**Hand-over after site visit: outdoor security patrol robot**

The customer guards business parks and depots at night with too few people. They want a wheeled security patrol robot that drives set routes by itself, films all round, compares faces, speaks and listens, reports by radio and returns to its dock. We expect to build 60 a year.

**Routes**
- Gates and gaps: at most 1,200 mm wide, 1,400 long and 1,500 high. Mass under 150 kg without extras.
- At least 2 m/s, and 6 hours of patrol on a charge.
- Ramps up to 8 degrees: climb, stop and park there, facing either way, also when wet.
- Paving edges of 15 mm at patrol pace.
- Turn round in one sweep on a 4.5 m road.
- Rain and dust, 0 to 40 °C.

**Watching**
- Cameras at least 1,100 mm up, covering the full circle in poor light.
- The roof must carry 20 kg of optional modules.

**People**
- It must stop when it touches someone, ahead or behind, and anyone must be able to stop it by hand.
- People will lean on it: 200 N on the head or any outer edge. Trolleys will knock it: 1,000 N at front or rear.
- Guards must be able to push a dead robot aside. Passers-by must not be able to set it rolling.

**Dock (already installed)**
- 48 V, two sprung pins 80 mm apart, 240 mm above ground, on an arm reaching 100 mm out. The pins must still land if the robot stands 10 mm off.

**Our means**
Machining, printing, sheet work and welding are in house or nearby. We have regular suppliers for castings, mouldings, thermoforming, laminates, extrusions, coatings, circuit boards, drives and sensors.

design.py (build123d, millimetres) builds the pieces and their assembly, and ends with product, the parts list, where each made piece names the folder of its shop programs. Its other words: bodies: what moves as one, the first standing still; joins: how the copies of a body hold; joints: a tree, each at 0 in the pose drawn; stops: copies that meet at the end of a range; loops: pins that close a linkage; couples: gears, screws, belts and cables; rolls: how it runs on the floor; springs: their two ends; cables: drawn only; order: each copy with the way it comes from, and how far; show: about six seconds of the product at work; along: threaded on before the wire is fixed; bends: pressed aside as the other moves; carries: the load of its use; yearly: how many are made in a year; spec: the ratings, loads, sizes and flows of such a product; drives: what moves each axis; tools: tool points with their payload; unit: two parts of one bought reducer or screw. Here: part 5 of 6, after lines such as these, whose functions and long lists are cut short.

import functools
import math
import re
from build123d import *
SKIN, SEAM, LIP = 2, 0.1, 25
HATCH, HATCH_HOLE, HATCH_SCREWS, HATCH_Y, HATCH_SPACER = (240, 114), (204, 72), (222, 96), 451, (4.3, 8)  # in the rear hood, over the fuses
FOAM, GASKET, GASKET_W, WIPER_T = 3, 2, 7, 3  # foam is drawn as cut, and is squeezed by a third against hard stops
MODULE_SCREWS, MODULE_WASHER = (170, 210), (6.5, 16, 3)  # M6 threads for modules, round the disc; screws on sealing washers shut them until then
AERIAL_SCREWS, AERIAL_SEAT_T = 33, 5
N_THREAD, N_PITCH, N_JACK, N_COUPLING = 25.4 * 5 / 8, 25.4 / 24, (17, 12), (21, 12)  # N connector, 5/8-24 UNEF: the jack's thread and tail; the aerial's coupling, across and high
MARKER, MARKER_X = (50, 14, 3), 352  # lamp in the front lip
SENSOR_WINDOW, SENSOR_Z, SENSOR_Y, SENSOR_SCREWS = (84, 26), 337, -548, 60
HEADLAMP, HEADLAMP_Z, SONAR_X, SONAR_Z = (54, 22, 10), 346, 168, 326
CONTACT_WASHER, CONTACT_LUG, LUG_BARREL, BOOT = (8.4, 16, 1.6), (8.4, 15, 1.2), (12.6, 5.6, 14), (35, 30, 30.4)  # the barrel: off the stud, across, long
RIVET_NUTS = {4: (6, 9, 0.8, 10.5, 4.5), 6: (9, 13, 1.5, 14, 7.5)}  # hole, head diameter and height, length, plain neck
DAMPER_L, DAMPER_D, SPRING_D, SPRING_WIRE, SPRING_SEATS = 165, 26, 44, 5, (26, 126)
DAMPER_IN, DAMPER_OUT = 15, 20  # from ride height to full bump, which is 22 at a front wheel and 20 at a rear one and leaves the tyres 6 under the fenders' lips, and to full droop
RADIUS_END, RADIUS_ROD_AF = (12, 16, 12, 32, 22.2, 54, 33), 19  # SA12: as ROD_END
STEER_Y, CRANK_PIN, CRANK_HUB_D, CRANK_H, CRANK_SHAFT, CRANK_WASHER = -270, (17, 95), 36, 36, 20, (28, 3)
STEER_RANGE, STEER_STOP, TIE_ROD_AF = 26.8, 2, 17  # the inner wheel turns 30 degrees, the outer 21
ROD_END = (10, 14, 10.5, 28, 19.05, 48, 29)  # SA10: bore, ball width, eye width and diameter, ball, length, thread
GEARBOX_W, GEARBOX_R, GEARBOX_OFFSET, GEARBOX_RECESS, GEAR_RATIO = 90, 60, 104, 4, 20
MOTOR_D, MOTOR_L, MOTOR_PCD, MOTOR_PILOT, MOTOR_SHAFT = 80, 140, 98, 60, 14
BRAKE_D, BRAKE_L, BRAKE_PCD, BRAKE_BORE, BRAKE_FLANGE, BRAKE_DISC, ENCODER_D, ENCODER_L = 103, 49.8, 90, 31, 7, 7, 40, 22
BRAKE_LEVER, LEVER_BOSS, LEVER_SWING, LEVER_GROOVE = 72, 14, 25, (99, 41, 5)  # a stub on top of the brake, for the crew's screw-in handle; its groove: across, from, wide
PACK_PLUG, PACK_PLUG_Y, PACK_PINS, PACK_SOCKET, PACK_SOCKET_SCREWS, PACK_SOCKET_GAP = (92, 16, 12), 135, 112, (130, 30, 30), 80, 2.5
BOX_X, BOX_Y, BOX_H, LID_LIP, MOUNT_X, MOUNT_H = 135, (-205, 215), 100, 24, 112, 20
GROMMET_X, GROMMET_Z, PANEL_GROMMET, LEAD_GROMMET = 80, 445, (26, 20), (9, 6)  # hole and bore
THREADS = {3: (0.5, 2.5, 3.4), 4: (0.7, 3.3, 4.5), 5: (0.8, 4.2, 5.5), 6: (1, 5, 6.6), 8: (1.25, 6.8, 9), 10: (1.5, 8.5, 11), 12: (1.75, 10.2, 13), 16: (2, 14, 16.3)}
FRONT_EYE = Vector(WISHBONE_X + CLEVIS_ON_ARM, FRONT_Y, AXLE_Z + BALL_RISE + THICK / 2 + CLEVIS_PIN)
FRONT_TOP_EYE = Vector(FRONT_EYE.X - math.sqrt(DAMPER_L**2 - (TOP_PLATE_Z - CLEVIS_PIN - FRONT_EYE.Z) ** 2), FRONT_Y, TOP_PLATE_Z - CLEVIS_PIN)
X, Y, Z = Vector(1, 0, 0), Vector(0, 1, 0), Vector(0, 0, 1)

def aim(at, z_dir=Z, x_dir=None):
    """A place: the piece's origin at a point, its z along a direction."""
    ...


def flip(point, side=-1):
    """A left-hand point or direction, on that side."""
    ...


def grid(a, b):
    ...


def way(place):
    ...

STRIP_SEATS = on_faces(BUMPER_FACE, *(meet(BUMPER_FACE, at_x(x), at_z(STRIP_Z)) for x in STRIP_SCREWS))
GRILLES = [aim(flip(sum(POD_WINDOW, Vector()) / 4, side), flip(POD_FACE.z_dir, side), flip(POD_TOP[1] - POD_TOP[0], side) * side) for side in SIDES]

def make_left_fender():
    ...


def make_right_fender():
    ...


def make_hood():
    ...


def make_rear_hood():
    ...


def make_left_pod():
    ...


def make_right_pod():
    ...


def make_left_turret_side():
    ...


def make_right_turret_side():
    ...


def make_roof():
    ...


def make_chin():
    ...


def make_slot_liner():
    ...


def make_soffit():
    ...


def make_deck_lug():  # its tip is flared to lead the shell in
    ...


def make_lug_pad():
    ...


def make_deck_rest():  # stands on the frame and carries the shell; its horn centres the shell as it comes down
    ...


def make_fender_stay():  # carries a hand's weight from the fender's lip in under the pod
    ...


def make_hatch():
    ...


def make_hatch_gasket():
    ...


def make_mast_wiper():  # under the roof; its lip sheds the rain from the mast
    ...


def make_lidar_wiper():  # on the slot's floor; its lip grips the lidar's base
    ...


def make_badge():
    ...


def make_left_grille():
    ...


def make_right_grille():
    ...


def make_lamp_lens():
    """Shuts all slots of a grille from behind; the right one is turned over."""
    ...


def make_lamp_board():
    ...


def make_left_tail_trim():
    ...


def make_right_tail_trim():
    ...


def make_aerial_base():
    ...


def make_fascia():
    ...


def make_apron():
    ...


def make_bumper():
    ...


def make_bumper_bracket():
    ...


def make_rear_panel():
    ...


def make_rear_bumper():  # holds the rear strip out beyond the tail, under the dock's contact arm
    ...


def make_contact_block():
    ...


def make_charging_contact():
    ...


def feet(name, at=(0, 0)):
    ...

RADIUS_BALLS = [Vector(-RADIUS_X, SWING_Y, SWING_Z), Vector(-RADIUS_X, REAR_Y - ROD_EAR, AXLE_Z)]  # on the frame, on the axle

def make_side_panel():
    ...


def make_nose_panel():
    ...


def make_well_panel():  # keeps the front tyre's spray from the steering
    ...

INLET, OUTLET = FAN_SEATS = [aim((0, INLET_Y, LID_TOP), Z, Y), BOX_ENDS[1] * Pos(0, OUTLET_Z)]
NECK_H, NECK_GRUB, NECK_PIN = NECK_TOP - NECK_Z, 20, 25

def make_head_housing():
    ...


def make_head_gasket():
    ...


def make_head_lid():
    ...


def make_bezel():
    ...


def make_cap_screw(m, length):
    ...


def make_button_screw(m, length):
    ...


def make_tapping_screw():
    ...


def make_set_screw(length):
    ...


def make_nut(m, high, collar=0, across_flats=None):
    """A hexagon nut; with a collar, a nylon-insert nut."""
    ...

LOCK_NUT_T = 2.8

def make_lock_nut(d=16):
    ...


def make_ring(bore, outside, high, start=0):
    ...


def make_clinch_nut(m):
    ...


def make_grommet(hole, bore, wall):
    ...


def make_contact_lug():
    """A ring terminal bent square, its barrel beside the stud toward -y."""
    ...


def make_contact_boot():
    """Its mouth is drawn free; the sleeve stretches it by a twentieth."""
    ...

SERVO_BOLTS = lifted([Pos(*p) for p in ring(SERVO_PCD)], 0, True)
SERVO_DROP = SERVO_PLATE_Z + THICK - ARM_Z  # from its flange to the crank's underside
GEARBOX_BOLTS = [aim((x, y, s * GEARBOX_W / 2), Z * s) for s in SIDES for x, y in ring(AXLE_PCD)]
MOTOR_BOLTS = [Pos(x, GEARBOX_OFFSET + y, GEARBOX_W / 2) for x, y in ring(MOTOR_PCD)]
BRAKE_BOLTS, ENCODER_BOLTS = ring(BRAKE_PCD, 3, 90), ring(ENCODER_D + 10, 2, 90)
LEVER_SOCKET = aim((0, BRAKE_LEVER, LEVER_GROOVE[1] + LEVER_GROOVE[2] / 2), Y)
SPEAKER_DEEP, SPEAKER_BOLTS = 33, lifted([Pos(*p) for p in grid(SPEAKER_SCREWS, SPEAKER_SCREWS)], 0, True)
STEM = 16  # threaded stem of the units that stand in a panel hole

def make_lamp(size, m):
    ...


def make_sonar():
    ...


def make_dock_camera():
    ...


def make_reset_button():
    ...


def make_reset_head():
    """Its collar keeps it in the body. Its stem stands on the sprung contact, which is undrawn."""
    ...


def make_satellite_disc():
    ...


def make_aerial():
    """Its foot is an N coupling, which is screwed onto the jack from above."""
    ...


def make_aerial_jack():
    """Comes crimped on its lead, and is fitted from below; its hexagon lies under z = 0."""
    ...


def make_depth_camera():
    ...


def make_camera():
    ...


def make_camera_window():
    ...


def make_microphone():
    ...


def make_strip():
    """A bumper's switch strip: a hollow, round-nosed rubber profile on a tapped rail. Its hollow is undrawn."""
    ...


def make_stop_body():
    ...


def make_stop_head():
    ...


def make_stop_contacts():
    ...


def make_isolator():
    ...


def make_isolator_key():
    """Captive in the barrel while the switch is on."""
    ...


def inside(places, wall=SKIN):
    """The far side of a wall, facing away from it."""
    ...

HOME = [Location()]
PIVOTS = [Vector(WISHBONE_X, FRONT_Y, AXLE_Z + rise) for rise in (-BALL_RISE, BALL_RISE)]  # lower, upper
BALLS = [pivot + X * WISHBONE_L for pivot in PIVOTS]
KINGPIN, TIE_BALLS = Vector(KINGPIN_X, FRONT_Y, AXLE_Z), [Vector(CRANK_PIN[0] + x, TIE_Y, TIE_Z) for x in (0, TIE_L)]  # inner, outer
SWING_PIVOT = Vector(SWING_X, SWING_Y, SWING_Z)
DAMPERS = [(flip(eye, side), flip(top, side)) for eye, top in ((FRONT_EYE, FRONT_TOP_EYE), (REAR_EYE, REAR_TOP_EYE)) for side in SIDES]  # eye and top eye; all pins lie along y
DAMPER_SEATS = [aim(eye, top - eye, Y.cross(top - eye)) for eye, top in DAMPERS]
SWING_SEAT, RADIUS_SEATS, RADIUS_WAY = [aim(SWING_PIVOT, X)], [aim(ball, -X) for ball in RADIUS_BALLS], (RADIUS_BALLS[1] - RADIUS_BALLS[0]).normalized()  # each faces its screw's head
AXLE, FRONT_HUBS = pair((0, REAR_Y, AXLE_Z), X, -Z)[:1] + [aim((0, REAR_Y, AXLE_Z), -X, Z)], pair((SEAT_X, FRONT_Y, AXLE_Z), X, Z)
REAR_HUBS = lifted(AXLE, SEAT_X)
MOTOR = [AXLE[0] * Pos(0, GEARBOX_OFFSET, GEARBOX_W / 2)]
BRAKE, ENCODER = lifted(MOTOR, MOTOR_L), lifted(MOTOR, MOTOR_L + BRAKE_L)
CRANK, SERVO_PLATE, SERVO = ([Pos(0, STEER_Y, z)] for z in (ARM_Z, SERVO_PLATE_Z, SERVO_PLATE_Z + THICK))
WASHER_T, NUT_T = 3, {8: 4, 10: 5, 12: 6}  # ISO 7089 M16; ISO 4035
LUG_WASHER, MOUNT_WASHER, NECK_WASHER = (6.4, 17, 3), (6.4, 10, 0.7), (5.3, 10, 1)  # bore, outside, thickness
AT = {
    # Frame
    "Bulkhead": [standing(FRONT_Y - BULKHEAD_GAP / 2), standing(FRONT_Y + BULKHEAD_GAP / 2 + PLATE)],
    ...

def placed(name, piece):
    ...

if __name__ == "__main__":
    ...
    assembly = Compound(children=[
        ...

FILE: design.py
        *placed("Neck pin screw", make_set_screw(NECK_PIN)),  # Neck pin screw
        *placed("Head housing", make_head_housing()),  # Head housing
        *placed("Neck washer", make_ring(*NECK_WASHER)),  # Neck washer
        *placed("Neck screw", make_cap_screw(5, 16)),  # Neck screw
        *placed("Camera", make_camera()),  # Camera
        *placed("Camera screw", make_button_screw(3, 12)),  # Camera screw
        *placed("Bezel", make_bezel()),  # Bezel
        *placed("Camera window", make_camera_window()),  # Camera window
        *placed("Microphone", make_microphone()),  # Microphone
        *placed("Head insert", make_ring(4, 5, 6, -6)),  # Head insert
        *placed("Head gasket", make_head_gasket()),  # Head gasket
        *placed("Head lid", make_head_lid()),  # Head lid
        *placed("Head lid screw", make_cap_screw(4, 12)),  # Head lid screw
        *placed("Side panel", make_side_panel()),  # Side panel
        *placed("Nose panel", make_nose_panel()),  # Nose panel
        *placed("Well panel", make_well_panel()),  # Well panel
        *placed("Lug pad", make_lug_pad()),  # Lug pad
        *placed("Panel grommet", make_grommet(*PANEL_GROMMET, SKIN)),  # Panel grommet
        *placed("Panel screw", make_button_screw(6, 20)),  # Panel screw
        *placed("Apron", make_apron()),  # Apron
        *placed("Fascia", make_fascia()),  # Fascia
        *placed("Fascia screw", make_button_screw(6, 12)),  # Fascia screw
        *placed("Depth camera", make_depth_camera()),  # Depth camera
        *placed("Depth camera screw", make_button_screw(4, 8)),  # Depth camera screw
        *placed("Headlamp", make_lamp(HEADLAMP, 16)),  # Headlamp
        *placed("Headlamp nut", make_lock_nut()),  # Headlamp nut
        *placed("Sonar", make_sonar()),  # Sonar
        *placed("Sonar nut", make_lock_nut()),  # Sonar nut
        *placed("Bumper", make_bumper()),  # Bumper
        *placed("Bumper bracket", make_bumper_bracket()),  # Bumper bracket
        *placed("Bumper bolt", make_cap_screw(8, 20)),  # Bumper bolt
        *placed("Bumper nut", make_nut(8, 6.8, 2.4)),  # Bumper nut
        *placed("Switch strip", make_strip()),  # Switch strip
        *placed("Strip screw", make_button_screw(4, 10)),  # Strip screw
        *placed("Rear panel", make_rear_panel()),  # Rear panel
        *placed("Rear panel screw", make_button_screw(6, 12)),  # Rear panel screw
        *placed("Rear bumper", make_rear_bumper()),  # Rear bumper
        *placed("Rear bumper screw", make_button_screw(6, 16)),  # Rear bumper screw
        *placed("Contact block", make_contact_block()),  # Contact block
        *placed("Contact block screw", make_tapping_screw()),  # Contact block screw
        *placed("Charging contact", make_charging_contact()),  # Charging contact
        *placed("Contact washer", make_ring(*CONTACT_WASHER)),  # Contact washer
        *placed("Contact back nut", make_nut(8, NUT_T[8])),  # Contact back nut
        *placed("Contact lug", make_contact_lug()),  # Contact lug
        *placed("Contact nut", make_nut(8, 6.8, 2.4)),  # Contact nut
        *placed("Contact boot", make_contact_boot()),  # Contact boot
        *placed("Dock camera", make_dock_camera()),  # Dock camera
        *placed("Dock camera nut", make_lock_nut()),  # Dock camera nut
        *placed("Reset button", make_reset_button()),  # Reset button
        *placed("Reset button head", make_reset_head()),  # Reset button head
        *placed("Reset button nut", make_lock_nut()),  # Reset button nut
        *placed("Isolator", make_isolator()),  # Isolator
        *placed("Isolator key", make_isolator_key()),  # Isolator key
        *placed("Isolator nut", make_nut(22, 2.5, across_flats=26)),  # Isolator nut
        *placed("Left fender", make_left_fender()),  # Left fender
        *placed("Right fender", make_right_fender()),  # Right fender
        *placed("Hood", make_hood()),  # Hood
        *placed("Rear hood", make_rear_hood()),  # Rear hood
        *placed("Left pod", make_left_pod()),  # Left pod
        *placed("Right pod", make_right_pod()),  # Right pod
        *placed("Left turret side", make_left_turret_side()),  # Left turret side
        *placed("Right turret side", make_right_turret_side()),  # Right turret side
        *placed("Roof", make_roof()),  # Roof
        *placed("Chin", make_chin()),  # Chin
        *placed("Slot liner", make_slot_liner()),  # Slot liner
        *placed("Soffit", make_soffit()),  # Soffit
        *placed("Left tail trim", make_left_tail_trim()),  # Left tail trim
        *placed("Right tail trim", make_right_tail_trim()),  # Right tail trim
        *placed("Deck lug", make_deck_lug()),  # Deck lug
        *placed("Deck rest", make_deck_rest()),  # Deck rest

        *placed("Fender stay", make_fender_stay()),  # Fender stay
        *placed("Lug washer", make_ring(*LUG_WASHER)),  # Lug washer
        *placed("Lug screw", make_button_screw(6, 30)),  # Lug screw
        *placed("Turret nut", make_clinch_nut(5)),  # Turret nut
        *placed("Turret screw", make_button_screw(5, 10)),  # Turret screw
        *placed("Hatch nut", make_clinch_nut(4)),  # Hatch nut
        *placed("Hatch gasket", make_hatch_gasket()),  # Hatch gasket
        *placed("Hatch spacer", make_ring(*HATCH_SPACER, GASKET)),  # Hatch spacer
        *placed("Hatch", make_hatch()),  # Hatch
        *placed("Hatch screw", make_button_screw(4, 10)),  # Hatch screw
        *placed("Mast wiper", make_mast_wiper()),  # Mast wiper
        *placed("Lidar wiper", make_lidar_wiper()),  # Lidar wiper
        *placed("Satellite disc", make_satellite_disc()),  # Satellite disc
        *placed("Disc nut", make_lock_nut()),  # Disc nut
        *placed("Roof nut", make_clinch_nut(6)),  # Roof nut
        *placed("Roof washer", make_ring(*MODULE_WASHER)),  # Roof washer
        *placed("Roof screw", make_button_screw(6, 12)),  # Roof screw
        *placed("Badge", make_badge()),  # Badge
        *placed("Left grille", make_left_grille()),  # Left grille
        *placed("Right grille", make_right_grille()),  # Right grille
        *placed("Lamp lens", make_lamp_lens()),  # Lamp lens
        *placed("Lamp board", make_lamp_board()),  # Lamp board
        *placed("Lamp board screw", make_tapping_screw()),  # Lamp board screw
        *placed("Marker lamp", make_lamp(MARKER, 8)),  # Marker lamp
        *placed("Marker nut", make_nut(8, NUT_T[8])),  # Marker nut
        *placed("Aerial base", make_aerial_base()),  # Aerial base
        *placed("Aerial base screw", make_tapping_screw()),  # Aerial base screw
        *placed("Aerial", make_aerial()),  # Aerial
        *placed("Aerial jack", make_aerial_jack()),  # Aerial jack
        *placed("Aerial nut", make_lock_nut(N_THREAD)),  # Aerial nut
        *placed("Stop button", make_stop_body()),  # Stop button
        *placed("Stop button head", make_stop_head()),  # Stop button head
        *placed("Stop button nut", make_ring(22, 29, 6)),  # Stop button nut
        *placed("Stop button contacts", make_stop_contacts()),  # Stop button contacts
    ])


# ---------------------------------------------------------------- the product

GREY, BLACK, STEEL_BLACK, ZINC = "#55575c paint", "#1a1a1c paint", "#232325 paint", "zinc steel"
SHEET_ALU, BAR_ALU, S235 = "aluminium 5052-H32", "aluminium 6061-T6", "mild steel S235"
LEFT, RIGHT, ALL = (0, 2), (1, 2), (0, 1)


def copies(names, lot=ALL):
    """The names of the copies; a lot (k, n) is the k-th of n equal shares, and several lots may be given."""
    lots = lot if isinstance(lot, list) else [lot]
    return [f"{name}-{i + 1}" for name in names.split(", ") for k, n in lots for i in range(len(AT[name]) * k // n, len(AT[name]) * (k + 1) // n)]


def numbers(vector):
    return [round(v, 4) + 0 for v in Vector(vector)]


def made(material, finish, names):
    return {name: {"folder": name.lower().replace(" ", "_"), "material": material, "finish": finish} for name in names.split(", ")}


def standard(what, names, **more):
    return {name: {"bought": what, **more} for name in names.split(", ")}


def bought(names, what, material, finish, grams, threads=(), **more):
    return standard(what, names, material=material, finish=finish, grams=grams, **({"threads": list(threads)} if threads else {}), **more)


def thread(male, m, places, start, end, pitch=None):
    return [{"male": male, "d": m, "pitch": pitch or THREADS[m][0], "from": numbers((at * Pos(0, 0, start)).position), "to": numbers((at * Pos(0, 0, end)).position)} for at in places]


def tapped(m, places, deep, pitch=None):
    return thread(False, m, places, 0, -deep, pitch)


def rivet_thread(m):
    *_, length, neck = RIVET_NUTS[m]
    return thread(False, m, HOME, -neck, -length)


def stud(rod_end):
    m, *_, length, threaded_length = rod_end
    return thread(True, m, [aim((0, 0, 0), X)], -length, threaded_length - length)


def unit(name, key, what, grams, finish="black paint"):
    return bought(name, what, "aluminium", finish, grams, tapped(4, inside([Pos(*p) for p in feet(key)], 0), 8))


PANEL_STEM = thread(True, 16, HOME, 0, -STEM, 1.5)
DAMPER = "coil-over damper 165 between spherical eyes, stroke 35, with rubber buffer, progressive spring 10 to 43 N/mm, free 123, on a threaded seat"
GEARBOX, SERVO_UNIT = f"differential gearbox reducer {GEAR_RATIO}:1, 160 N m, oil filled", "servo actuator 48 V 200 W IP65, 29 N m, on a size 80 planetary gearbox 50:1 rated 110 N m, with encoder"
MOTOR_UNIT, BRAKE_UNIT = "brushless motor 48 V 1 kW, 3000 rpm, 3.2 N m, Hall sensors, IP65", "spring-applied motor brake 24 V 25 W, 8 N m, IP65, steel flange, spring-return hand release with switch and removable handle, encoder seat"
ENCODER_UNIT, ANGLE_UNIT = "incremental encoder 1024 lines, 5 V, hollow shaft 8 with clamp ring, IP65", "absolute magnetic ring encoder 5 V, bore 36, 17 bit, potted"
LIDAR_UNIT, ISOLATOR_UNIT = "lidar 16 lines, 12 V 8 W, 103 x 72", "battery isolator switch 48 V 100 A, IP67, with key"
STOP_UNIT, WHEEL_UNIT = "latching emergency stop 24 V, mushroom 40, two break contacts", "pneumatic wheel 13 x 5.00-6, turf tread, steel rim 4 x 100"
ROD_END_UNIT, BALL_UNIT = "rod end SA10, male M10, lined, 14 kN", "spherical plain bearing GE12 FW, 12 x 26 x 15, lined"
SHELL_COUPLING, HEAD_COUPLING = "latching rectangular connector IP65, three coaxial and eight plain contacts", "push-pull circular connector, four coaxial and two plain contacts"
RADIUS_END_UNIT, ENTRY_UNIT = "rod end SA12, male M12, lined, 19 kN", "split cable entry IP54 with slit insert, hole 50, for 13 plugged leads of 3 to 6"
RESET_UNIT = "panel push button 16 mm, momentary, flush, 3 A, IP65"

PIECES = {
    **made(SHEET_ALU, GREY, "Left fender, Right fender, Hood, Rear hood, Left pod, Right pod, Left turret side, Right turret side, Roof, Chin, Deck lug, Deck rest, Fender stay, Hatch"),
    **made(SHEET_ALU, BLACK, "Slot liner, Soffit, Fascia, Apron, Rear panel, Rear bumper, Side panel, Nose panel, Well panel, Lug pad, Belly pan, Lidar bracket"),
    **made(SHEET_ALU, "aluminium", "Badge, Battery strap, Power tray, Control box, Box lid"),
    **made(S235, STEEL_BLACK, "Bulkhead, Servo plate, Upper rail, Lower rail, Post, Cross tube, Outrigger, Front plate, Rear plate, Top plate, Mast plate, Pack plate, Jack pad, Damper arm, Clevis, "
                              "Wishbone plate, Pivot tube, Ball boss, Axle tube, Axle flange, Trailing arm, Arm sleeve"),
    **made("structural steel S355", STEEL_BLACK, "Pivot boss, Rod ear"),
    **made(S235, BLACK, "Bumper, Bumper bracket"),
    **made(S235, ZINC, "Steering arm, Crank washer, Bearing spacer"),
    **made("alloy steel 42CrMo4", ZINC, "Ball spacer, Tie spacer, Swing spacer"),
    **made("steel C45", ZINC, "Pivot pin, Crank, Upright, Stub axle, Front hub, Rear hub, Half shaft"),
    **made(BAR_ALU, "aluminium", "Tie rod, Radius rod"),
    **made(BAR_ALU, BLACK, "Mast, Mast flange, Neck, Bezel"),
    **made("PA12", BLACK, "Head housing, Head lid, Mast collar, Aerial base, Contact block"),
    **made("PA12", "grey plastic", "Mast cap"),
    **made("PA12", "#962426 paint", "Left grille, Right grille, Left tail trim, Right tail trim"),
    **made("acrylic", "#4a1010 plastic", "Lamp lens"),
    **made("foam", "black rubber", "Hatch gasket, Head gasket, Box gasket, Strap pad"),
    **made("rubber EPDM", "black rubber", "Mast wiper, Lidar wiper"),
    **made("copper", "nickel", "Charging contact"),
    **made("FR4", "green", "Chassis board"),
    **made("FR4", "black", "Lamp board"),
    # Fasteners; screws and nuts that have no nylon ring or safety washer go in with thread locker, which is undrawn
    **standard("ISO7380 M3x8", "Board screw, Encoder screw"),
    **standard("ISO7380 M3x12", "Camera screw"),
    **standard("ISO7380 M3x16", "Reader screw"),
    **standard("ISO7380 M4x8", "Power unit screw, Front unit screw, Box unit screw, Depth camera screw", finish="blackened steel"),
    **standard("ISO7380 M4x12", "Box lid screw", finish="blackened steel"),
    **standard("ISO7380 M4x10", "Hatch screw, Strip screw, Pack socket screw", finish="blackened steel"),
    **standard("ISO7380 M4x16", "Shell socket screw, Entry screw"),
    **standard("ISO4762 M4x45", "Fan screw"),
    **standard("ISO7380 M5x8", "Strap screw"),
    **standard("ISO7380 M5x10", "Turret screw"),
    **standard("ISO7380 M6x8", "Mount screw"),
    **standard("ISO7380 M6x12", "Bracket screw, Lidar screw, Fascia screw, Rear panel screw, Roof screw", finish="blackened steel"),
    **standard("ISO7380 M6x16", "Crank screw"),
    **standard("ISO7380 M6x16", "Rear bumper screw", finish="blackened steel"),
    **standard("ISO7380 M6x20", "Belly screw, Tray screw, Panel screw", finish="blackened steel"),
    **standard("ISO7380 M6x30", "Lug screw", finish="blackened steel"),
    **standard("ISO4762 M4x12", "Head lid screw", finish="blackened steel"),
    **standard("ISO4762 M5x16", "Neck screw"),
    **standard("ISO4762 M5x60", "Brake screw"),
    **standard("ISO4762 M6x20", "Servo screw"),
    **standard("ISO4762 M6x25", "Motor screw"),
    **standard("ISO4762 M8x20", "Pivot screw, Mast screw, Bumper bolt", finish="blackened steel"),
    **standard("ISO4762 M8x25", "Flange screw"),
    **standard("ISO4762 M8x45", "Damper bolt"),
    **standard("ISO4762 M10x30", "Tie screw"),
    **standard("ISO4762 M12x45", "Swing bolt"),
    **standard("ISO4762 M12x50", "Ball screw"),
    **standard("ISO4017 M10x16", "Wheel bolt"),
    **standard("ISO4026 M8x20", "Neck set screw", finish="blackened steel"),
    **standard("ISO4026 M8x25", "Neck pin screw", finish="blackened steel"),
    **standard("TAPPING 2.9x9.5", "Contact block screw, Lamp board screw, Aerial base screw, Head socket screw"),
    **standard("ISO10511 M4", "Fan nut"),
    **standard("ISO4035 M8", "Marker nut"),
    **standard("ISO4035 M10", "Tie rod nut"),
    **standard("ISO4035 M12", "Radius rod nut"),
    **standard("ISO7040 M8", "Damper nut, Bumper nut, Contact nut"),
    **standard("ISO7040 M16", "Stub nut, Spindle nut, Hub nut"),
    **standard("ISO7089 M5", "Neck washer"),
    **standard("ISO7089 M8", "Contact washer"),
    **bought("Contact back nut", "thin hexagon nut M8, ISO 4035, brass", "brass", "nickel", 3, thread(False, 8, HOME, NUT_T[8], 0)),
    **bought("Contact lug", "ring terminal 4 mm2, M8, bent square", "copper", "tin", 3.5),
    **bought("Contact boot", "insulating terminal boot, for a sleeve of 32", "rubber", "black rubber", 7),
    **bought("Lug washer", "thick washer DIN 7349, 6.4 x 17 x 3", "steel", "blackened steel", 4.6),
    **bought("Roof washer", "sealing washer 6.5 x 16 x 3, stainless steel with bonded EPDM", "stainless steel", "steel", 1.7),
    **bought("Mount washer", "serrated safety washer, 6.4 x 10 x 0.7", "spring steel", "blackened steel", 0.3),
    **bought("Hatch spacer", "spacer sleeve 4.3 x 8 x 2", "aluminium", "aluminium", 0.2),
    **standard("ISO7089 M16", "Stub washer, Hub washer"),
    **bought("Spindle washer", "small washer ISO 7092 M16, 17 x 28 x 2.5, 300 HV", "hardened steel", ZINC, 7.6),
    **standard("ISO2338 6x16", "Mast dowel"),
    **standard("ISO2338 8x20", "Arm dowel, Flange dowel"),
    **standard("CLINCH M4", "Hatch nut, Entry nut"),
    **standard("CLINCH M5", "Strap nut, Turret nut"),
    **standard("CLINCH M6", "Front plate nut, Rear plate nut, Top plate nut, Roof nut"),
    **standard("INSERT M4x6", "Head insert"),
    **standard("STANDOFF M3x8", "Standoff"),
    **standard("BEARING 6204", "Hub bearing outer ring, Hub bearing inner ring, Axle bearing outer ring, Axle bearing inner ring"),
    **bought("Upper rail nut, Lower rail nut, Cross tube nut", "blind rivet nut M6, flat head, sheet 0.5-3, steel", ZINC, ZINC, 4.3, rivet_thread(6)),
    **bought("Box nut, Outrigger nut", "blind rivet nut M4, flat head, sheet 0.5-3, steel", ZINC, ZINC, 1.3, rivet_thread(4)),
    **bought("Headlamp nut, Sonar nut, Disc nut, Dock camera nut", "hex lock nut M16x1.5, 19 across flats, 2.8 high", "brass", "nickel", 2.6, thread(False, 16, HOME, LOCK_NUT_T, 0, 1.5)),
    **bought("Reset button nut", "hex lock nut M16x1, 19 across flats, 2.8 high", "brass", "nickel", 2.6, thread(False, 16, HOME, LOCK_NUT_T, 0, 1)),
    **bought("Aerial nut", "hex lock nut 5/8-24 UNEF, 19 across flats, 2.8 high", "brass", "nickel", 2.6, thread(False, N_THREAD, HOME, LOCK_NUT_T, 0, N_PITCH)),
    **bought("Crank key", "parallel key DIN6885 A 6 x 6 x 32, steel C45", "steel C45", "steel", 8.7),
    **bought("Motor key", "parallel key DIN6885 A 5 x 5 x 20, steel C45", "steel C45", "steel", 3.7),
    **bought("Axle key", "parallel key DIN6885 A 6 x 6 x 25, steel C45", "steel C45", "steel", 6.7),
    **bought("Circlip", "bore circlip DIN 472 47 x 1.75, groove 49.5 x 1.85", "spring steel", "blackened steel", 7, flexible=True),
    **bought("Ball circlip, Swing circlip", "bore snap ring SB26, groove 26.8 x 1.3", "spring steel", "blackened steel", 1.2, flexible=True),
    # Running gear
    **bought("Wishbone bush", "flanged composite bush 16 x 18 x 12, flange 24", "steel", "tin", 6.3),
    **bought("Hub seal", "rotary shaft seal 30 x 47 x 7, type A, nbr", "rubber NBR", "black rubber", 16),
    **bought("Axle seal", "rotary shaft seal 35 x 47 x 7, type A, nbr", "rubber NBR", "black rubber", 13),
    **bought("Dust cap", "hub grease cap 47", "mild steel", ZINC, 35),
    **bought("Rail plug, Outrigger plug", "ribbed tube end plug for tube 30 x 30 x 2", "polyethylene", "black plastic", 5),
    **bought("Arm plug", "ribbed tube end plug for tube 70 x 30 x 2", "polyethylene", "black plastic", 10),
    **bought("Ball joint, Swing joint", BALL_UNIT, "bearing steel", "blackened steel", 14),
    **bought("Ball joint ball, Swing joint ball", BALL_UNIT, "bearing steel", "chrome", 24),
    **bought("Tie rod end", ROD_END_UNIT, ZINC, ZINC, 37, stud(ROD_END)),
    **bought("Tie rod ball", ROD_END_UNIT, "bearing steel", "chrome", 17),
    **bought("Radius rod end", RADIUS_END_UNIT, ZINC, ZINC, 62, stud(RADIUS_END)),
    **bought("Radius rod ball", RADIUS_END_UNIT, "bearing steel", "chrome", 26),
    **bought("Damper body", DAMPER, "aluminium", "black paint", 190),
    **bought("Damper rod", DAMPER, "steel", "chrome", 170),
    **bought("Damper spring", DAMPER, "spring steel", "black paint", 210),
    **bought("Damper buffer", DAMPER, "rubber", "black rubber", 2),
    **bought("Damper ball", DAMPER, "bearing steel", "chrome", 19),
    **bought("Tyre", WHEEL_UNIT, "rubber", "#1b1b1d rubber", 2300),
    **bought("Rim", WHEEL_UNIT, "mild steel", "#c4c6c9 paint", 1500),
    # Drives
    **bought("Steering servo", SERVO_UNIT, "aluminium", "black paint", 3200, tapped(6, SERVO_BOLTS, 13)),
    **bought("Steering output", SERVO_UNIT, "steel", "steel", 210, tapped(6, [aim((0, 0, 1 - SERVO_DROP), -Z)], 16)),
    **bought("Angle ring", ANGLE_UNIT, "steel", "steel", 70),
    **bought("Angle reader", ANGLE_UNIT, "aluminium", "black paint", 20),
    **bought("Gearbox case", GEARBOX, "aluminium", "aluminium", 3300, tapped(8, GEARBOX_BOLTS, 18) + tapped(6, MOTOR_BOLTS, 16)),
    **bought("Gearbox input", GEARBOX, "steel", "steel", 1300),
    **bought("Gearbox output", GEARBOX, "steel", "steel", 950),
    **bought("Motor stator", MOTOR_UNIT, "aluminium", "black paint", 2400, tapped(5, [Pos(*p, MOTOR_L) for p in BRAKE_BOLTS], 11)),
    **bought("Motor rotor", MOTOR_UNIT, "steel", "steel", 1100),
    **bought("Brake body", BRAKE_UNIT, "steel", ZINC, 1356, tapped(3, [Pos(*p, BRAKE_L) for p in ENCODER_BOLTS], 8)),
    **bought("Brake flange", BRAKE_UNIT, "steel", "steel", 400),
    **bought("Brake band", BRAKE_UNIT, "rubber", "black rubber", 11),
    **bought("Brake lever", BRAKE_UNIT, "steel", "red paint", 105, tapped(8, [LEVER_SOCKET], 14)),
    **bought("Brake rotor", BRAKE_UNIT, "aluminium", "aluminium", 144),
    **bought("Encoder case", ENCODER_UNIT, "aluminium", "black paint", 60),
    **bought("Encoder disc", ENCODER_UNIT, "aluminium", "aluminium", 8),
    # Electrics
    **bought("Battery", "battery pack LiFePO4 48 V 30 Ah, with protection board, thermistors, switched charge port, CAN and a blind-mate plug, IP67", "steel", "#27405f paint", 16000),
    **bought("Pack socket", "floating blind-mate socket 75 A, IP67 when mated, with potted leads", "pa6", "black plastic", 130, tapped(4, [Pos(*p) for p in grid(PACK_SOCKET_SCREWS, 0)], 8)),
    **bought("Shell socket", SHELL_COUPLING, "aluminium", "grey paint", 110),
    **bought("Shell plug", SHELL_COUPLING, "aluminium", "grey paint", 120),
    **bought("Head socket", HEAD_COUPLING, "aluminium", "nickel", 25),
    **bought("Head plug", HEAD_COUPLING, "aluminium", "nickel", 35),
    **unit("Drive controller", "drive", "brushless motor driver 48 V, 30 A, 60 A peak, CAN, precharge, forward- and reverse-inhibit inputs, IP67", 650),
    **unit("Contactor", "contactor", "sealed contactor 48 V 100 A, coil 24 V, IP67", 400),
    **unit("Fuse holder", "fuse", "fuse 50 A 80 V in a sealed holder", 90),
    **unit("Branch fuses", "branch", "sealed fuse block 58 V, three ways: 10 A, 15 A, 20 A", 110),
    **unit("Steering driver", "steering", "servo driver 48 V, 10 A, settable current limit, CAN, IP67", 300),
    **unit("Converter 24 V", "converter24", "fused DC converter 48 V to 24 V, 10 A, IP67", 320, "aluminium"),
    **unit("Converter 12 V", "converter12", "fused DC converter 48 V to 12 V, limited to 5 A, IP67", 260, "aluminium"),
    **unit("Computer", "computer", "fanless navigation computer 24 V 40 W, with satellite receiver and amplifier", 1100),
    **unit("Face processor", "face", "vision processor 24 V 32 W, four powered camera ports", 500),
    **unit("Network switch", "switch", "Ethernet switch 12 V 5 W, five ports with power", 260),
    **unit("Radio", "radio", "mesh radio 12 V 12 W, two aerial ports", 280, "aluminium"),
    **unit("Safety relay", "relay", "configurable two-channel safety relay 24 V, latching, with reset input, two switch strip inputs and direction outputs", 160, "yellow plastic"),
    **unit("Inertial unit", "imu", "inertial measuring unit 5 V", 50, "orange paint"),
    **bought("Loudspeaker", "loudspeaker 66 mm, 8 ohm 10 W, waterproof", "plastic", "black plastic", 160, tapped(4, SPEAKER_BOLTS, 8)),
    **bought("Microphone", "sealed electret microphone 9.7, with lead", "aluminium", "aluminium", 0.6),
    **bought("Rubber mount", "rubber buffer mount 20 x 20 M6, stud 18 mm and tapped hole", "rubber", "black rubber", 20, thread(True, 6, HOME, 0, -18) + tapped(6, [Pos(0, 0, MOUNT_H)], 6)),
    **bought("Fan", "fan 24 V 2 W, 60 square, 38 m3/h", "plastic", "black plastic", 60),
    **bought("Fan guard", "fan guard 60 x 60", "plastic", "black plastic", 12),
    **bought("Fan filter", "snap-on filter cap 60 x 60, with mat, IP54", "plastic", "black plastic", 14),
    **bought("Grommet", ENTRY_UNIT, "rubber", "black rubber", 26),
    **bought("Entry frame", ENTRY_UNIT, "pa6", "grey plastic", 13),
    **bought("Panel grommet", "snap-in rubber grommet, hole 26, bore 20", "rubber", "black rubber", 2.5),
    **bought("Lead grommet", "snap-in rubber grommet, hole 9, bore 6", "rubber", "black rubber", 0.7),
    **bought("Cable tie", "push-mount cable tie on a stand-off, hole 6.5", "pa6", "black plastic", 1.2, flexible=True),
    **bought("Motor cable tie", "long push-mount cable tie on a stand-off, hole 6.5", "pa6", "black plastic", 1.5, flexible=True),
    **bought("Lidar base", LIDAR_UNIT, "aluminium", "#3a3c42 paint", 480, tapped(6, inside(HOME, 0), 12)),
    **bought("Lidar window", LIDAR_UNIT, "plastic", "#101218 plastic", 350),
    **bought("Camera", "low-light camera module 12 V 3 W, 110 degree lens", "aluminium", "black paint", 90),
    **bought("Camera window", "coated glass window 46 x 2", "glass", "clear", 8),
    **bought("Depth camera", "depth camera 5 V 3 W", "aluminium", "black paint", 120, tapped(4, [Pos(*p) for p in grid(SENSOR_SCREWS, 0)], 8)),
    **bought("Headlamp", "LED headlamp 24 V 6 W, stem M16", "plastic", "#9a9ca0 plastic", 40, PANEL_STEM),
    **bought("Marker lamp", "LED marker lamp 24 V 0.5 W, stem M8", "plastic", "#77797d plastic", 6, thread(True, 8, HOME, 0, -STEM)),
    **bought("Sonar", "ultrasonic sensor 24 V 0.5 W, addressed on RS-485, IP67, stem M16", "plastic", "black plastic", 12, PANEL_STEM),
    **bought("Dock camera", "infrared camera 5 V 1 W for the dock's beacons, IP67, stem M16", "plastic", "black plastic", 20, PANEL_STEM),
    **bought("Reset button", RESET_UNIT, "stainless steel", "steel", 14, thread(True, 16, HOME, 0, -STEM, 1)),
    **bought("Reset button head", RESET_UNIT, "plastic", "blue plastic", 1),
    **bought("Satellite disc", "satellite antenna 120, stem M16", "plastic", "#2c2e33 plastic", 260, PANEL_STEM),
    **bought("Aerial", "glass-fibre whip aerial 1.4 GHz, N plug", "glass fibre", "#8b8d90 paint", 140, thread(False, N_THREAD, HOME, LOCK_NUT_T + 0.5, N_JACK[0] - AERIAL_SEAT_T, N_PITCH)),
    **bought("Aerial jack", "N bulkhead jack 5/8-24 UNEF, with sealing ring", "brass", "nickel", 28, thread(True, N_THREAD, HOME, N_JACK[0], 0, N_PITCH)),
    **bought("Switch strip", "safety switch strip 24 x 35 on a tapped rail, switches at 4, gives 24", "rubber", "black rubber", 400, tapped(4, inside(STRIP_SEATS, 0), 8)),
    **bought("Isolator", ISOLATOR_UNIT, "plastic", "black plastic", 120, thread(True, 22, HOME, 10, 0, 1)),
    **bought("Isolator key", ISOLATOR_UNIT, "plastic", "red plastic", 6),
    **bought("Isolator nut", "hex lock nut M22x1, 26 across flats, 2.5 high", "brass", "nickel", 4, thread(False, 22, HOME, 2.5, 0, 1)),
    **bought("Stop button", STOP_UNIT, "pa6", "black plastic", 14, thread(True, 22, HOME, -0.5, -13, 1.5)),
    **bought("Stop button head", STOP_UNIT, "pa6", "red plastic", 14),
    **bought("Stop button nut", STOP_UNIT, "pa6", "grey plastic", 4, thread(False, 22, HOME, 6, 0, 1.5)),
    **bought("Stop button contacts", STOP_UNIT, "pa6", "grey plastic", 28),
}

HANDS = (("left", 1, 0), ("right", -1, 1))
WISHBONE = "Wishbone plate, Pivot tube, Ball boss, Wishbone bush, Ball joint, Ball circlip"
DAMPER_MOUNT = "Clevis, Damper ball, Damper bolt, Damper nut"
BODIES = {
    "frame": copies("Upper rail"),
    "crank": copies("Steering output, Crank key, Crank, Crank washer, Crank screw, Angle ring") + copies("Tie rod ball, Tie spacer, Tie screw", [(0, 4), (2, 4)]),
    "rear axle": copies("Gearbox case, Motor stator, Motor screw, Brake flange, Brake body, Brake band, Brake screw, Encoder case, Encoder screw, Axle tube, Axle flange, Flange screw, Flange dowel, Trailing arm, "
                        "Arm sleeve, Arm plug, Swing joint, Swing circlip, Rod ear, Axle bearing outer ring, Circlip, Axle seal")
                 + copies(DAMPER_MOUNT, (1, 4)) + copies("Radius rod ball", (1, 2)) + copies("Swing spacer, Swing bolt", (2, 3)),
    "radius rod": copies("Radius rod, Radius rod nut, Radius rod end"),
    "rotor": copies("Gearbox input, Motor rotor, Motor key, Brake rotor, Encoder disc"),
    "brake lever": copies("Brake lever"),
}
for hand, side, k in HANDS:
    BODIES |= {
        f"{hand} lower wishbone": copies(WISHBONE, (2 * k, 4)),
        f"{hand} upper wishbone": copies(WISHBONE, (2 * k + 1, 4)) + copies(DAMPER_MOUNT, (k, 8)),
        f"{hand} knuckle": copies("Upright, Stub axle, Stub washer, Stub nut, Arm dowel, Steering arm, Ball joint ball, Ball spacer, Ball screw, Hub bearing inner ring, Bearing spacer, Spindle washer, Spindle nut", (k, 2))
                           + copies("Tie rod ball, Tie spacer, Tie screw", (2 * k + 1, 4)),
        f"{hand} tie rod": copies("Tie rod, Tie rod nut, Tie rod end", (k, 2)),
        f"{hand} front wheel": copies("Front hub, Hub bearing outer ring, Hub seal, Dust cap", (k, 2)) + copies("Rim, Tyre, Wheel bolt", (k, 4)),
        f"{hand} rear wheel": copies("Half shaft, Axle key, Axle bearing inner ring, Gearbox output, Rear hub, Hub washer, Hub nut", (k, 2)) + copies("Rim, Tyre, Wheel bolt", (k + 2, 4)),
    }
DAMPER_NAMES = [f"{hand} {end} damper" for end in ("front", "rear") for hand, _, _ in HANDS]
for k, name in enumerate(DAMPER_NAMES):
    BODIES |= {name: copies("Damper body, Damper spring", (k, 4)), f"{name} rod": copies("Damper rod, Damper buffer", (k, 4))}


def joined(how, first, second, lots=(ALL, ALL)):
    """Each of the first copies, joined to the one of the second that has its place in the row."""
    a, b = copies(first, lots[0]), copies(second, lots[1])
    return [[copy, b[k * len(b) // len(a)], how] for k, copy in enumerate(a)]


# Rivet nuts are upset in their holes ("crimp"); clinch nuts and standoffs are clinched and the head's inserts melted in ("press")
JOINS = [
    # Frame
    *(join for lot in (LEFT, RIGHT) for name in ("Upper rail", "Lower rail") for join in joined("weld", "Bulkhead, Front plate", name, (ALL, lot))),
    *joined("weld", "Bulkhead", "Servo plate"), *joined("weld", "Bulkhead", "Top plate"), *joined("weld", "Post", "Upper rail"), *joined("weld", "Post", "Lower rail"),
    *(join for lot in (LEFT, RIGHT) for join in joined("weld", "Rear plate, Mast plate, Outrigger", "Upper rail", (ALL, lot))
      + joined("weld", "Cross tube", "Upper rail", ([(0, 3), (1, 3)], lot)) + joined("weld", "Cross tube", "Lower rail", ((2, 3), lot))),
    *joined("weld", "Pivot boss", "Post", (ALL, [(0, 4), (2, 4)])), *joined("weld", "Clevis", "Top plate", ((2, 4), ALL)), *joined("weld", "Damper arm", "Upper rail"), *joined("weld", "Clevis", "Damper arm", ((3, 4), ALL)),
    *joined("weld", "Pack plate", "Cross tube", (ALL, (1, 3))), *joined("weld", "Jack pad", "Lower rail"), *joined("crimp", "Outrigger nut", "Outrigger"),
    *joined("crimp", "Upper rail nut", "Upper rail"), *joined("crimp", "Lower rail nut", "Lower rail"), *joined("crimp", "Cross tube nut", "Cross tube", (ALL, [(0, 3), (1, 3)])),
    *joined("press", "Front plate nut", "Front plate"), *joined("press", "Rear plate nut", "Rear plate"), *joined("press", "Top plate nut", "Top plate"),
    *joined("press", "Rail plug", "Lower rail"), *joined("press", "Outrigger plug", "Outrigger"),
    # Running gear
    *joined("weld", "Wishbone plate", "Pivot tube"), *joined("weld", "Wishbone plate", "Ball boss"), *joined("weld", "Clevis", "Wishbone plate", ((0, 4), [(1, 4), (3, 4)])),
    *joined("press", "Ball joint", "Ball boss"), *joined("snap", "Ball circlip", "Ball boss"),
    *joined("press", "Wishbone bush", "Pivot tube"), *joined("press", "Arm dowel", "Upright"), *joined("press", "Hub bearing outer ring", "Front hub"),
    *joined("press", "Hub seal", "Front hub"), *joined("press", "Dust cap", "Front hub"), *joined("glue", "Angle ring", "Crank"),
    *joined("weld", "Axle flange", "Axle tube"), *joined("weld", "Trailing arm, Rod ear", "Axle tube"), *joined("weld", "Arm sleeve", "Trailing arm"), *joined("weld", "Clevis", "Axle tube", ((1, 4), ALL)),
    *joined("press", "Flange dowel", "Axle flange"), *joined("press", "Swing joint", "Arm sleeve"), *joined("snap", "Swing circlip", "Arm sleeve"), *joined("press", "Arm plug", "Trailing arm"), *joined("press", "Axle seal", "Axle tube"),
    *joined("press", "Axle bearing inner ring", "Half shaft"), *joined("snap", "Circlip", "Axle tube"),
    *joined("clamp", "Encoder disc", "Motor rotor"),  # by the encoder's own clamp ring, which is undrawn
    # Boxes, mast and head
    *joined("press", "Strap nut", "Belly pan"), *joined("press", "Standoff", "Control box"), *joined("crimp", "Box nut", "Control box"), *joined("press", "Entry nut", "Control box"),
    *joined("snap", "Fan filter", "Fan guard", (ALL, (0, 2))),
    *joined("snap", "Lead grommet", "Front plate"), *joined("snap", "Cable tie, Motor cable tie", "Power tray"), *joined("glue", "Strap pad", "Battery"),
    *joined("snap", "Panel grommet", "Side panel"),
    *joined("glue", "Lug pad", "Nose panel", ([(0, 6), (3, 6)], ALL)), *joined("glue", "Lug pad", "Side panel", ([(k, 6) for k in (1, 2, 4, 5)], ALL)),
    *joined("glue", "Box gasket", "Box lid"), *joined("press", "Contact boot", "Contact block"), *joined("glue", "Mast cap", "Mast"),
    *joined("weld", "Mast flange", "Mast"), *joined("press", "Mast dowel", "Mast plate"), *joined("glue", "Mast collar, Mast wiper", "Roof"),
    *joined("press", "Head insert", "Head housing"), *joined("glue", "Microphone", "Head housing"), *joined("glue", "Camera window", "Bezel"),
    *joined("glue", "Bezel", "Head housing"),  # bedded in sealant
    *joined("weld", "Bumper bracket", "Bumper"),
    # Shell; the turret is screwed down on a bead of sealant, which also shuts the seam of chin and hood and is undrawn
    *joined("weld", "Left fender, Right fender", "Hood"), *joined("weld", "Left fender, Right fender", "Rear hood"), *joined("weld", "Left pod, Right pod", "Left fender, Right fender"),
    *joined("weld", "Deck lug", "Left fender, Right fender"), *joined("weld", "Fender stay", "Left fender, Right fender"), *joined("weld", "Deck rest", "Left fender, Right fender"),
    *(join for name in ("Roof", "Chin", "Slot liner", "Soffit") for join in joined("weld", "Left turret side, Right turret side", name)),
    *joined("weld", "Chin", "Slot liner"), *joined("weld", "Roof", "Soffit"),
    *joined("press", "Turret nut", "Left turret side, Right turret side"), *joined("press", "Hatch nut", "Rear hood, Left turret side"), *joined("press", "Roof nut", "Roof"), *joined("glue", "Badge", "Hood"),
    *joined("glue", "Hatch gasket", "Rear hood, Left turret side"), *joined("glue", "Lidar wiper", "Slot liner"),
    *joined("glue", "Left grille, Right grille", "Left pod, Right pod"), *joined("glue", "Lamp lens", "Left grille, Right grille"), *joined("glue", "Left tail trim, Right tail trim", "Left pod, Right pod"),
]


def joint(name, kind, on, moves, at, axis, span=None, **more):
    return {"name": name, "type": kind, "on": on, "moves": moves, "at": numbers(at), "axis": numbers(Vector(axis).normalized()), **({"range": span} if span else {}), **more}


def swing(pivot, eye, top):
    """How far an arm drops and rises, in degrees, between the ends of its damper's stroke."""
    a, b = (eye - pivot).length, (top - pivot).length
    droop, rest, bump = (math.degrees(math.acos((a * a + b * b - (DAMPER_L + more) ** 2) / (2 * a * b))) for more in (DAMPER_OUT, 0, -DAMPER_IN))
    return [round(rest - droop, 2), round(rest - bump, 2)]


FRONT_SWING, STROKE = swing(PIVOTS[1], FRONT_EYE, FRONT_TOP_EYE), [-DAMPER_OUT, DAMPER_IN]
JOINTS = [
    joint("steering", "hinge", "frame", "crank", CRANK[0].position, Z, [-STEER_RANGE, STEER_RANGE]),
    joint("rear suspension", "ball", "frame", "rear axle", SWING_PIVOT, X),  # the strokes of its two dampers bound its rise and its roll
    joint("radius rod", "ball", "frame", "radius rod", RADIUS_BALLS[0], RADIUS_WAY),
    joint("motor", "hinge", "rear axle", "rotor", MOTOR[0].position, X),
    joint("brake release", "hinge", "rear axle", "brake lever", (BRAKE[0] * Pos(0, 0, LEVER_GROOVE[1])).position, X, [-LEVER_SWING, 0], holds_by=copies("Brake lever, Brake body")),
]
LOOPS, STOPS, SPRINGS = [{"between": ["radius rod", "rear axle"], "type": "ball", "at": numbers(RADIUS_BALLS[1]), "axis": numbers(X)}], [], []
for hand, side, k in HANDS:
    JOINTS += [
        joint(f"{hand} suspension", "hinge", "frame", f"{hand} upper wishbone", flip(PIVOTS[1], side), -Y * side, FRONT_SWING),
        joint(f"{hand} lower pivot", "hinge", "frame", f"{hand} lower wishbone", flip(PIVOTS[0], side), -Y * side),
        joint(f"{hand} kingpin", "ball", f"{hand} upper wishbone", f"{hand} knuckle", flip(BALLS[1], side), Z),
        joint(f"{hand} tie rod", "ball", "crank", f"{hand} tie rod", flip(TIE_BALLS[0], side), X),
        joint(f"{hand} front wheel", "hinge", f"{hand} knuckle", f"{hand} front wheel", FRONT_HUBS[k].position, X),
        joint(f"{hand} rear wheel", "hinge", "rear axle", f"{hand} rear wheel", REAR_HUBS[k].position, X),
    ]
    LOOPS += [{"between": [f"{hand} {link}", f"{hand} knuckle"], "type": "ball", "at": numbers(flip(ball, side)), "axis": numbers(Z)} for link, ball in (("lower wishbone", BALLS[0]), ("tie rod", TIE_BALLS[1]))]
for k, (name, (eye, top), arm) in enumerate(zip(DAMPER_NAMES, DAMPERS, ("left upper wishbone", "right upper wishbone", "rear axle", "rear axle"))):
    JOINTS += [joint(f"{name} eye", "ball", "frame", name, top, top - eye), joint(f"{name} stroke", "slide", name, f"{name} rod", eye, top - eye, STROKE)]
    LOOPS.append({"between": [f"{name} rod", arm], "type": "ball", "at": numbers(eye), "axis": numbers(Y)})
    seats = [numbers((DAMPER_SEATS[k] * Pos(0, 0, z)).position) for z in SPRING_SEATS]
    SPRINGS.append({"copy": f"Damper spring-{k + 1}", "from": [f"{name} rod", seats[0]], "to": [name, seats[1]]})
for k, (name, span) in enumerate([(f"{hand} suspension", FRONT_SWING) for hand, _, _ in HANDS] + [(f"{name} stroke", STROKE) for name in DAMPER_NAMES[2:]]):
    STOPS += [{"joint": name, "at": end, "between": copies("Damper rod, Damper body", (k, 4))} for end in span]


def put(names, towards=None, travel=0, lot=ALL):
    """A step: these copies, or this @group, come from that side."""
    what = [names] if names[0] == "@" else copies(names, lot)
    return [{"put": what, **({"from": numbers(Vector(towards).normalized()), "travel": travel} if travel else {})}]


def along(names, travel, lot=ALL, then=None):
    """Steps for copies that go in along their own z (a negative travel: from their -z). Those that come the same way go together;
    with "then", a further move on the way out, each goes by itself."""
    steps = {}
    for copy in copies(names, lot):
        name, number = copy.rsplit("-", 1)
        steps.setdefault(tuple(numbers(way(AT[name][int(number) - 1]) * math.copysign(1, travel))), []).append(copy)
    if then:
        return [{"put": [copy], "path": [numbers(Vector(towards) * abs(travel)), numbers(then)]} for towards, what in steps.items() for copy in what]
    return [{"put": what, "from": list(towards), "travel": abs(travel)} for towards, what in steps.items()]


def singly(steps):
    return [{**step, "put": [copy]} for step in steps for copy in step["put"]]


def moved(names, *path, lot=ALL):
    return [{"put": [names] if names[0] == "@" else copies(names, lot), "path": [numbers(move) for move in path]}]


def group(name, *steps):
    return [{"group": name, "steps": sum(steps, [])}]


def damper_steps(k):
    """A damper with the balls in its eyes, bolted into its lower clevis."""
    return [{"put": copies("Damper rod, Damper body, Damper spring, Damper buffer", (k, 4)) + copies("Damper ball", [(k, 8), (k + 4, 8)]), "from": numbers(way(DAMPER_SEATS[k])), "travel": 40},
            *along("Damper bolt", 50, (k, 8)), *along("Damper nut", 15, (k, 8))]


def wishbone_steps(name, side, k, upper):
    """A wishbone with its bushes, pin and ball joint; the upper one takes its damper along."""
    lot, out = (2 * k + upper, 4), X * side
    return group(name, put("Wishbone plate", lot=lot), put("Pivot tube", -out, 20, lot), put("Ball boss", out, 20, lot), put("Clevis", Z, 20, (k, 8)) * upper,
                 along("Wishbone bush", 15, lot), along("Pivot pin", 120, lot), along("Ball joint, Ball joint ball", -20, lot), along("Ball circlip", -10, lot), damper_steps(k) * upper) + put(f"@{name}", out, 150) + along("Pivot screw", 25, lot)


def corner_steps(hand, side, k):
    lot, out, inner, outer = (k, 2), X * side, (2 * k, 4), (2 * k + 1, 4)
    bearings = "Hub bearing outer ring, Hub bearing inner ring"
    return [
        *wishbone_steps(f"{hand} lower wishbone", side, k, False), *wishbone_steps(f"{hand} upper wishbone", side, k, True), *along("Damper bolt", 50, (k + 4, 8)), *along("Damper nut", 15, (k + 4, 8)),
        *group(f"{hand} knuckle", put("Upright", lot=lot), along("Stub axle", 70, lot), along("Stub washer", 30, lot), along("Stub nut", 30, lot), along("Arm dowel", 20, lot), put("Steering arm", Z, 20, lot),
               group(f"{hand} hub", put("Front hub", lot=lot), put(bearings, -out, 30, inner), along("Hub seal", -15, lot), along("Bearing spacer", 50, lot), put(bearings, out, 30, outer)),
               put(f"@{hand} hub", out, 90), along("Spindle washer", 30, lot), along("Spindle nut", 30, lot), along("Dust cap", 25, lot)),
        *put(f"@{hand} knuckle", out, 100), *put("Ball spacer", -Y, 50, lot), *along("Ball screw", 55, lot),
        *group(f"{hand} tie rod", put("Tie rod", lot=lot), along("Tie rod nut", 15, lot), put("Tie rod end, Tie rod ball", -out, 35, inner), put("Tie rod end, Tie rod ball", out, 35, outer)),
        *put(f"@{hand} tie rod", out, 450), *put("Tie spacer", Y, 40, lot), *along("Tie screw", 35, lot),
    ]


def half_axle_steps(hand, side, k):
    """Each half is welded, machined and coated first. The bearing is pressed up to the shaft's shoulder on the bench; then both slide into the tube, up to its shoulder."""
    lot, out, left = (k, 2), X * side, side > 0
    welded = put("Trailing arm", out, 250) + along("Arm sleeve", 40) if left else along("Rod ear", 270)
    fitted = along("Swing joint, Swing joint ball", -30) + along("Swing circlip", -20) + along("Arm plug", 20) if left else []
    return [
        *group(f"{hand} half axle", put("Axle tube", lot=lot), along("Axle flange", -20, lot), welded, put("Clevis", Z, 20, (k + 2, 8)), along("Flange dowel", -20, lot), fitted,
               group(f"{hand} shaft", put("Half shaft", lot=lot), along("Axle bearing outer ring, Axle bearing inner ring", 90, lot), singly(along("Axle key", 10, lot))), put(f"@{hand} shaft", out, 450),
               along("Circlip", 80, lot), put("Axle seal", out, 80, lot), along("Rear hub", 70, lot), along("Hub washer", 30, lot), along("Hub nut", 30, lot)),
        *put(f"@{hand} half axle", out, 50), *singly(along("Flange screw", 30, lot)), *damper_steps(k + 2),
    ]


def lamp_steps(hand, side, k):
    return [*group(f"{hand} lamp", put(f"{hand.title()} grille"), along("Lamp lens", -20 * side, (k, 2)), along("Lamp board", -20, (k, 2)), along("Lamp board screw", 12, (k, 2))), *put(f"@{hand} lamp", way(GRILLES[k]), 30)]


def panel_steps(hand, side, k):
    return [*put("Side panel", X * side, 140, (k, 2)), *put("Nose panel", X * side, 90, (k, 2)), *moved("Well panel", X * side * 10, -Z * 300, lot=(k, 2))]


def fan_steps(k):
    lot, out = (k, 2), way(FAN_SEATS[k])
    return [*put("Fan", -out, 20, lot), *along("Fan guard", 10, lot), *along("Fan screw", 50, lot), *along("Fan nut", 14, lot)]


def each_hand(steps):
    return [step for hand in HANDS for step in steps(*hand)]


ORDER = [
    # The frame is welded, with dummy pins between the bulkheads, then coated, and takes its nuts
    *put("Bulkhead", lot=LEFT), *put("Servo plate", Y, 20), *put("Bulkhead", Y, 20, RIGHT), *put("Upper rail", Y, 240), *put("Lower rail", -Z, 70), *put("Front plate", -Y, 20),
    *put("Post", X, 40, LEFT), *put("Post", -X, 40, RIGHT), *along("Cross tube", 40), *along("Pivot boss", 70), *put("Rear plate", Y, 20), *put("Top plate, Mast plate, Outrigger", Z, 20),
    *put("Pack plate", -Y, 20), *put("Jack pad", -Z, 20), *put("Damper arm", X, 20, LEFT), *put("Damper arm", -X, 20, RIGHT),

    *along("Clevis", 20, RIGHT), *along("Upper rail nut, Lower rail nut, Cross tube nut, Outrigger nut", 20), *along("Front plate nut, Rear plate nut, Top plate nut", 8), *along("Rail plug, Outrigger plug", 20),
    *each_hand(panel_steps), *along("Panel screw", 25), *along("Panel grommet, Lug pad", 10),
    # Steering and front corners
    *put("Steering servo, Steering output", Z, 230), *along("Servo screw", 20), *along("Crank key", 10), *group("crank", put("Crank"), along("Angle ring", 15)), *moved("@crank", -Z * CRANK_H, Y * 80),
    *along("Crank washer", 10), *along("Crank screw", 15), *put("Angle reader", -Z, 5), *along("Reader screw", 20), *each_hand(corner_steps),
    # Rear axle
    *group("rear axle", put("Gearbox case, Gearbox input, Gearbox output"), group("motor", put("Motor stator, Motor rotor"), along("Motor key", 10)), put("@motor", X, 40), singly(along("Motor screw", 30)),
           along("Brake flange, Brake body, Brake band, Brake lever, Brake rotor", 75), along("Brake screw", 65), along("Encoder case, Encoder disc", 25), along("Encoder screw", 10), each_hand(half_axle_steps),
           along("Swing spacer", -20, (0, 3))),
    # It hangs on three points, so that nothing has to line up; the radius rod is set to square it. The swing bolts are tightened to 80 N m
    *put("@rear axle", -Z, 260), *along("Swing bolt", 55, (0, 3)), *along("Damper bolt", 50, (3, 4)), *along("Damper nut", 15, (3, 4)),
    *group("radius rod", put("Radius rod"), along("Radius rod nut", 15), *(put("Radius rod end, Radius rod ball", RADIUS_WAY * s, 40, (k, 2)) for k, s in enumerate((-1, 1)))),
    *put("@radius rod", -Z, 80), *put("Swing spacer", -Z, 60, [(1, 3), (2, 3)]), *along("Swing bolt", 50, [(1, 3), (2, 3)]),
    # Electrics
    *along("Lead grommet", 10), *along("Steering driver, Converter 24 V, Converter 12 V, Loudspeaker", 20), *along("Front unit screw", 12),
    *group("power tray", put("Power tray"), along("Drive controller, Contactor, Fuse holder, Branch fuses", 20), along("Power unit screw", 12), along("Cable tie, Motor cable tie", -10)), *put("@power tray", Z, 40), *along("Tray screw", 25),
    *along("Pack socket", -40), *along("Pack socket screw", 12), *along("Shell socket", 20), *along("Shell socket screw", 20),
    *group("mast", put("Mast"), along("Mast flange", -20), along("Mast cap", 20), along("Head socket", 20), along("Head socket screw", 12)), *along("Mast dowel", 20), *put("@mast", Z, 30), *along("Mast screw", 25),
    *group("control box", put("Control box"), along("Standoff", -12), along("Entry nut", 8), along("Box nut", 15), fan_steps(1),
           along("Computer, Face processor, Network switch, Radio, Safety relay, Inertial unit", 110), along("Box unit screw", 12), along("Chassis board", 110), along("Board screw", 10)),
    *along("Rubber mount", 25), *put("@control box", Z, 40), *along("Mount washer", 10), *along("Mount screw", 12),
    # The finished leads of the frame and the mast are passed through the open holes and plugged in. Then they are laid into the slit grommets, and the split frames are closed round these
    *along("Grommet", 3), *singly(along("Entry frame", 15)), *along("Entry screw", 18),
    *group("box lid", put("Box lid"), along("Box gasket", -30), fan_steps(0)), *put("@box lid", Z, 60), *along("Box lid screw", 15),
    *group("lidar", put("Lidar bracket"), along("Lidar base, Lidar window", 20), along("Lidar screw", 15)), *put("@lidar", Z, 40), *along("Bracket screw", 15),
    # Fascia, bumper and rear panel
    *put("Apron", -Y, 120), *along("Fascia screw", 15, LEFT),
    *group("fascia", put("Fascia"), along("Depth camera", -50), along("Depth camera screw", 12), along("Headlamp", 20), along("Headlamp nut", 18), along("Sonar", 20, (0, 3)), along("Sonar nut", 18, (0, 3))),
    *put("@fascia", -Y, 60), *along("Fascia screw", 15, RIGHT),
    *group("bumper", put("Bumper"), put("Bumper bracket", Y - Z, 40), put("Switch strip", -Y, 30, (0, 2)), along("Strip screw", 10, (0, 2))), *put("@bumper", -Y, 60), *along("Bumper bolt", 25), *along("Bumper nut", 15),
    *group("rear panel", put("Rear panel"), along("Sonar", 20, [(1, 3), (2, 3)]), along("Sonar nut", 18, [(1, 3), (2, 3)]), along("Dock camera", 20), along("Reset button, Reset button head", 20),
           along("Dock camera nut, Reset button nut", 18), along("Contact block", 15), along("Contact block screw", 12), along("Charging contact", 45),
           *(along(name, 25) for name in ("Contact washer", "Contact back nut", "Contact lug", "Contact nut")), along("Contact boot", 35),
           along("Isolator, Isolator key", -40), along("Isolator nut", 40)), *put("@rear panel", Y, 70), *along("Rear panel screw", 15),
    *group("rear bumper", put("Rear bumper"), put("Switch strip", Y, 30, (1, 2)), along("Strip screw", 10, (1, 2))), *put("@rear bumper", Y, 60), *along("Rear bumper screw", 20),
    # The frame stands 350 high, on two stands under its jack pads and two under the rear axle's tubes. A trolley jack brings the battery on its pan
    # in from the front, between the stands, and raises it, with the isolator open; it plugs itself in. It comes out the same way
    *group("battery", put("Belly pan"), along("Strap nut", 8), along("Battery", 20), along("Strap pad", 10), along("Battery strap", 210), along("Strap screw", 15)), *moved("@battery", -Z * 260, -Y * 850), *along("Belly screw", 25),
    # Deck and turret are welded and painted aside, fitted out, screwed together and lowered over the mast.
    # The rear hatch gives all 48 V fuses and the shell's plug, the turret's hatch the air filter; the 24 V fuses reset themselves.
    # Only for a repair in the control box are shell and head unplugged and lifted off.
    *group("shell", put("Hood"), put("Left fender", X, 30), put("Right fender", -X, 30), put("Rear hood", Y, 30), put("Deck lug, Deck rest, Fender stay", -Z, 30), put("Left pod", Z, 30), put("Right pod", Z, 30),
           along("Hatch nut", 8, (0, 2)), along("Badge", 10), along("Marker lamp", 20), along("Marker nut", 18), put("Left tail trim", X + Z, 30), put("Right tail trim", Z - X, 30),
           each_hand(lamp_steps),
           along("Stop button, Stop button head", 20), along("Stop button nut", 15), along("Stop button contacts", -15),
           *(group(f"{hand} aerial", put("Aerial base", lot=(k, 2)), along("Aerial jack", -60, (k, 2)), along("Aerial nut", 20, (k, 2)), along("Aerial", 20, (k, 2))) + put(f"@{hand} aerial", Z, 20) for hand, _, k in HANDS), along("Aerial base screw", 12),
           group("turret", put("Roof"), along("Roof nut", 8), put("Soffit", -Z, 30), put("Slot liner", -Z, 30), put("Chin", -Y, 30),
                 *(group(f"{hand} side", put(f"{hand.title()} turret side"), along("Turret nut", 2, (k, 2), Z * 8 - X * side * 30), along("Hatch nut", 8, (1, 2)) * (side > 0)) + put(f"@{hand} side", X * side, 40) for hand, side, k in HANDS),
                 along("Mast wiper", 10), put("Lidar wiper", -Y, 180), along("Satellite disc", 20), along("Disc nut", 18), along("Roof washer", 10), along("Roof screw", 15)), put("@turret", Z, 40), along("Turret screw", 15)),
    *put("@shell", Z, 850), *along("Lug washer", 10, then=-Z * 60), *along("Lug screw", 35, then=-Z * 60),
    *moved("Shell plug", Z * 12, Y * 70, Z * 80), *moved("Fan filter", Z * 90, X * 200), *along("Hatch gasket, Hatch spacer", 10), *along("Hatch", 10), *along("Hatch screw", 12),
    # Head and wheels
    *along("Mast collar", 520), *along("Neck", 55), *along("Neck pin screw", 32), *along("Neck set screw", 28),
    *group("head", put("Head housing"), along("Head insert", 10), along("Microphone", 25, then=Z * 70), along("Camera", -30, then=Z * 80), along("Bezel", 30), along("Camera screw", 45, then=Z * 70),
           along("Camera window", 15)), *put("@head", Z, 30), *along("Neck washer", 10), *along("Neck screw", 20), *along("Head plug", 150), *along("Head gasket", 10), *along("Head lid", 20), *along("Head lid screw", 18),
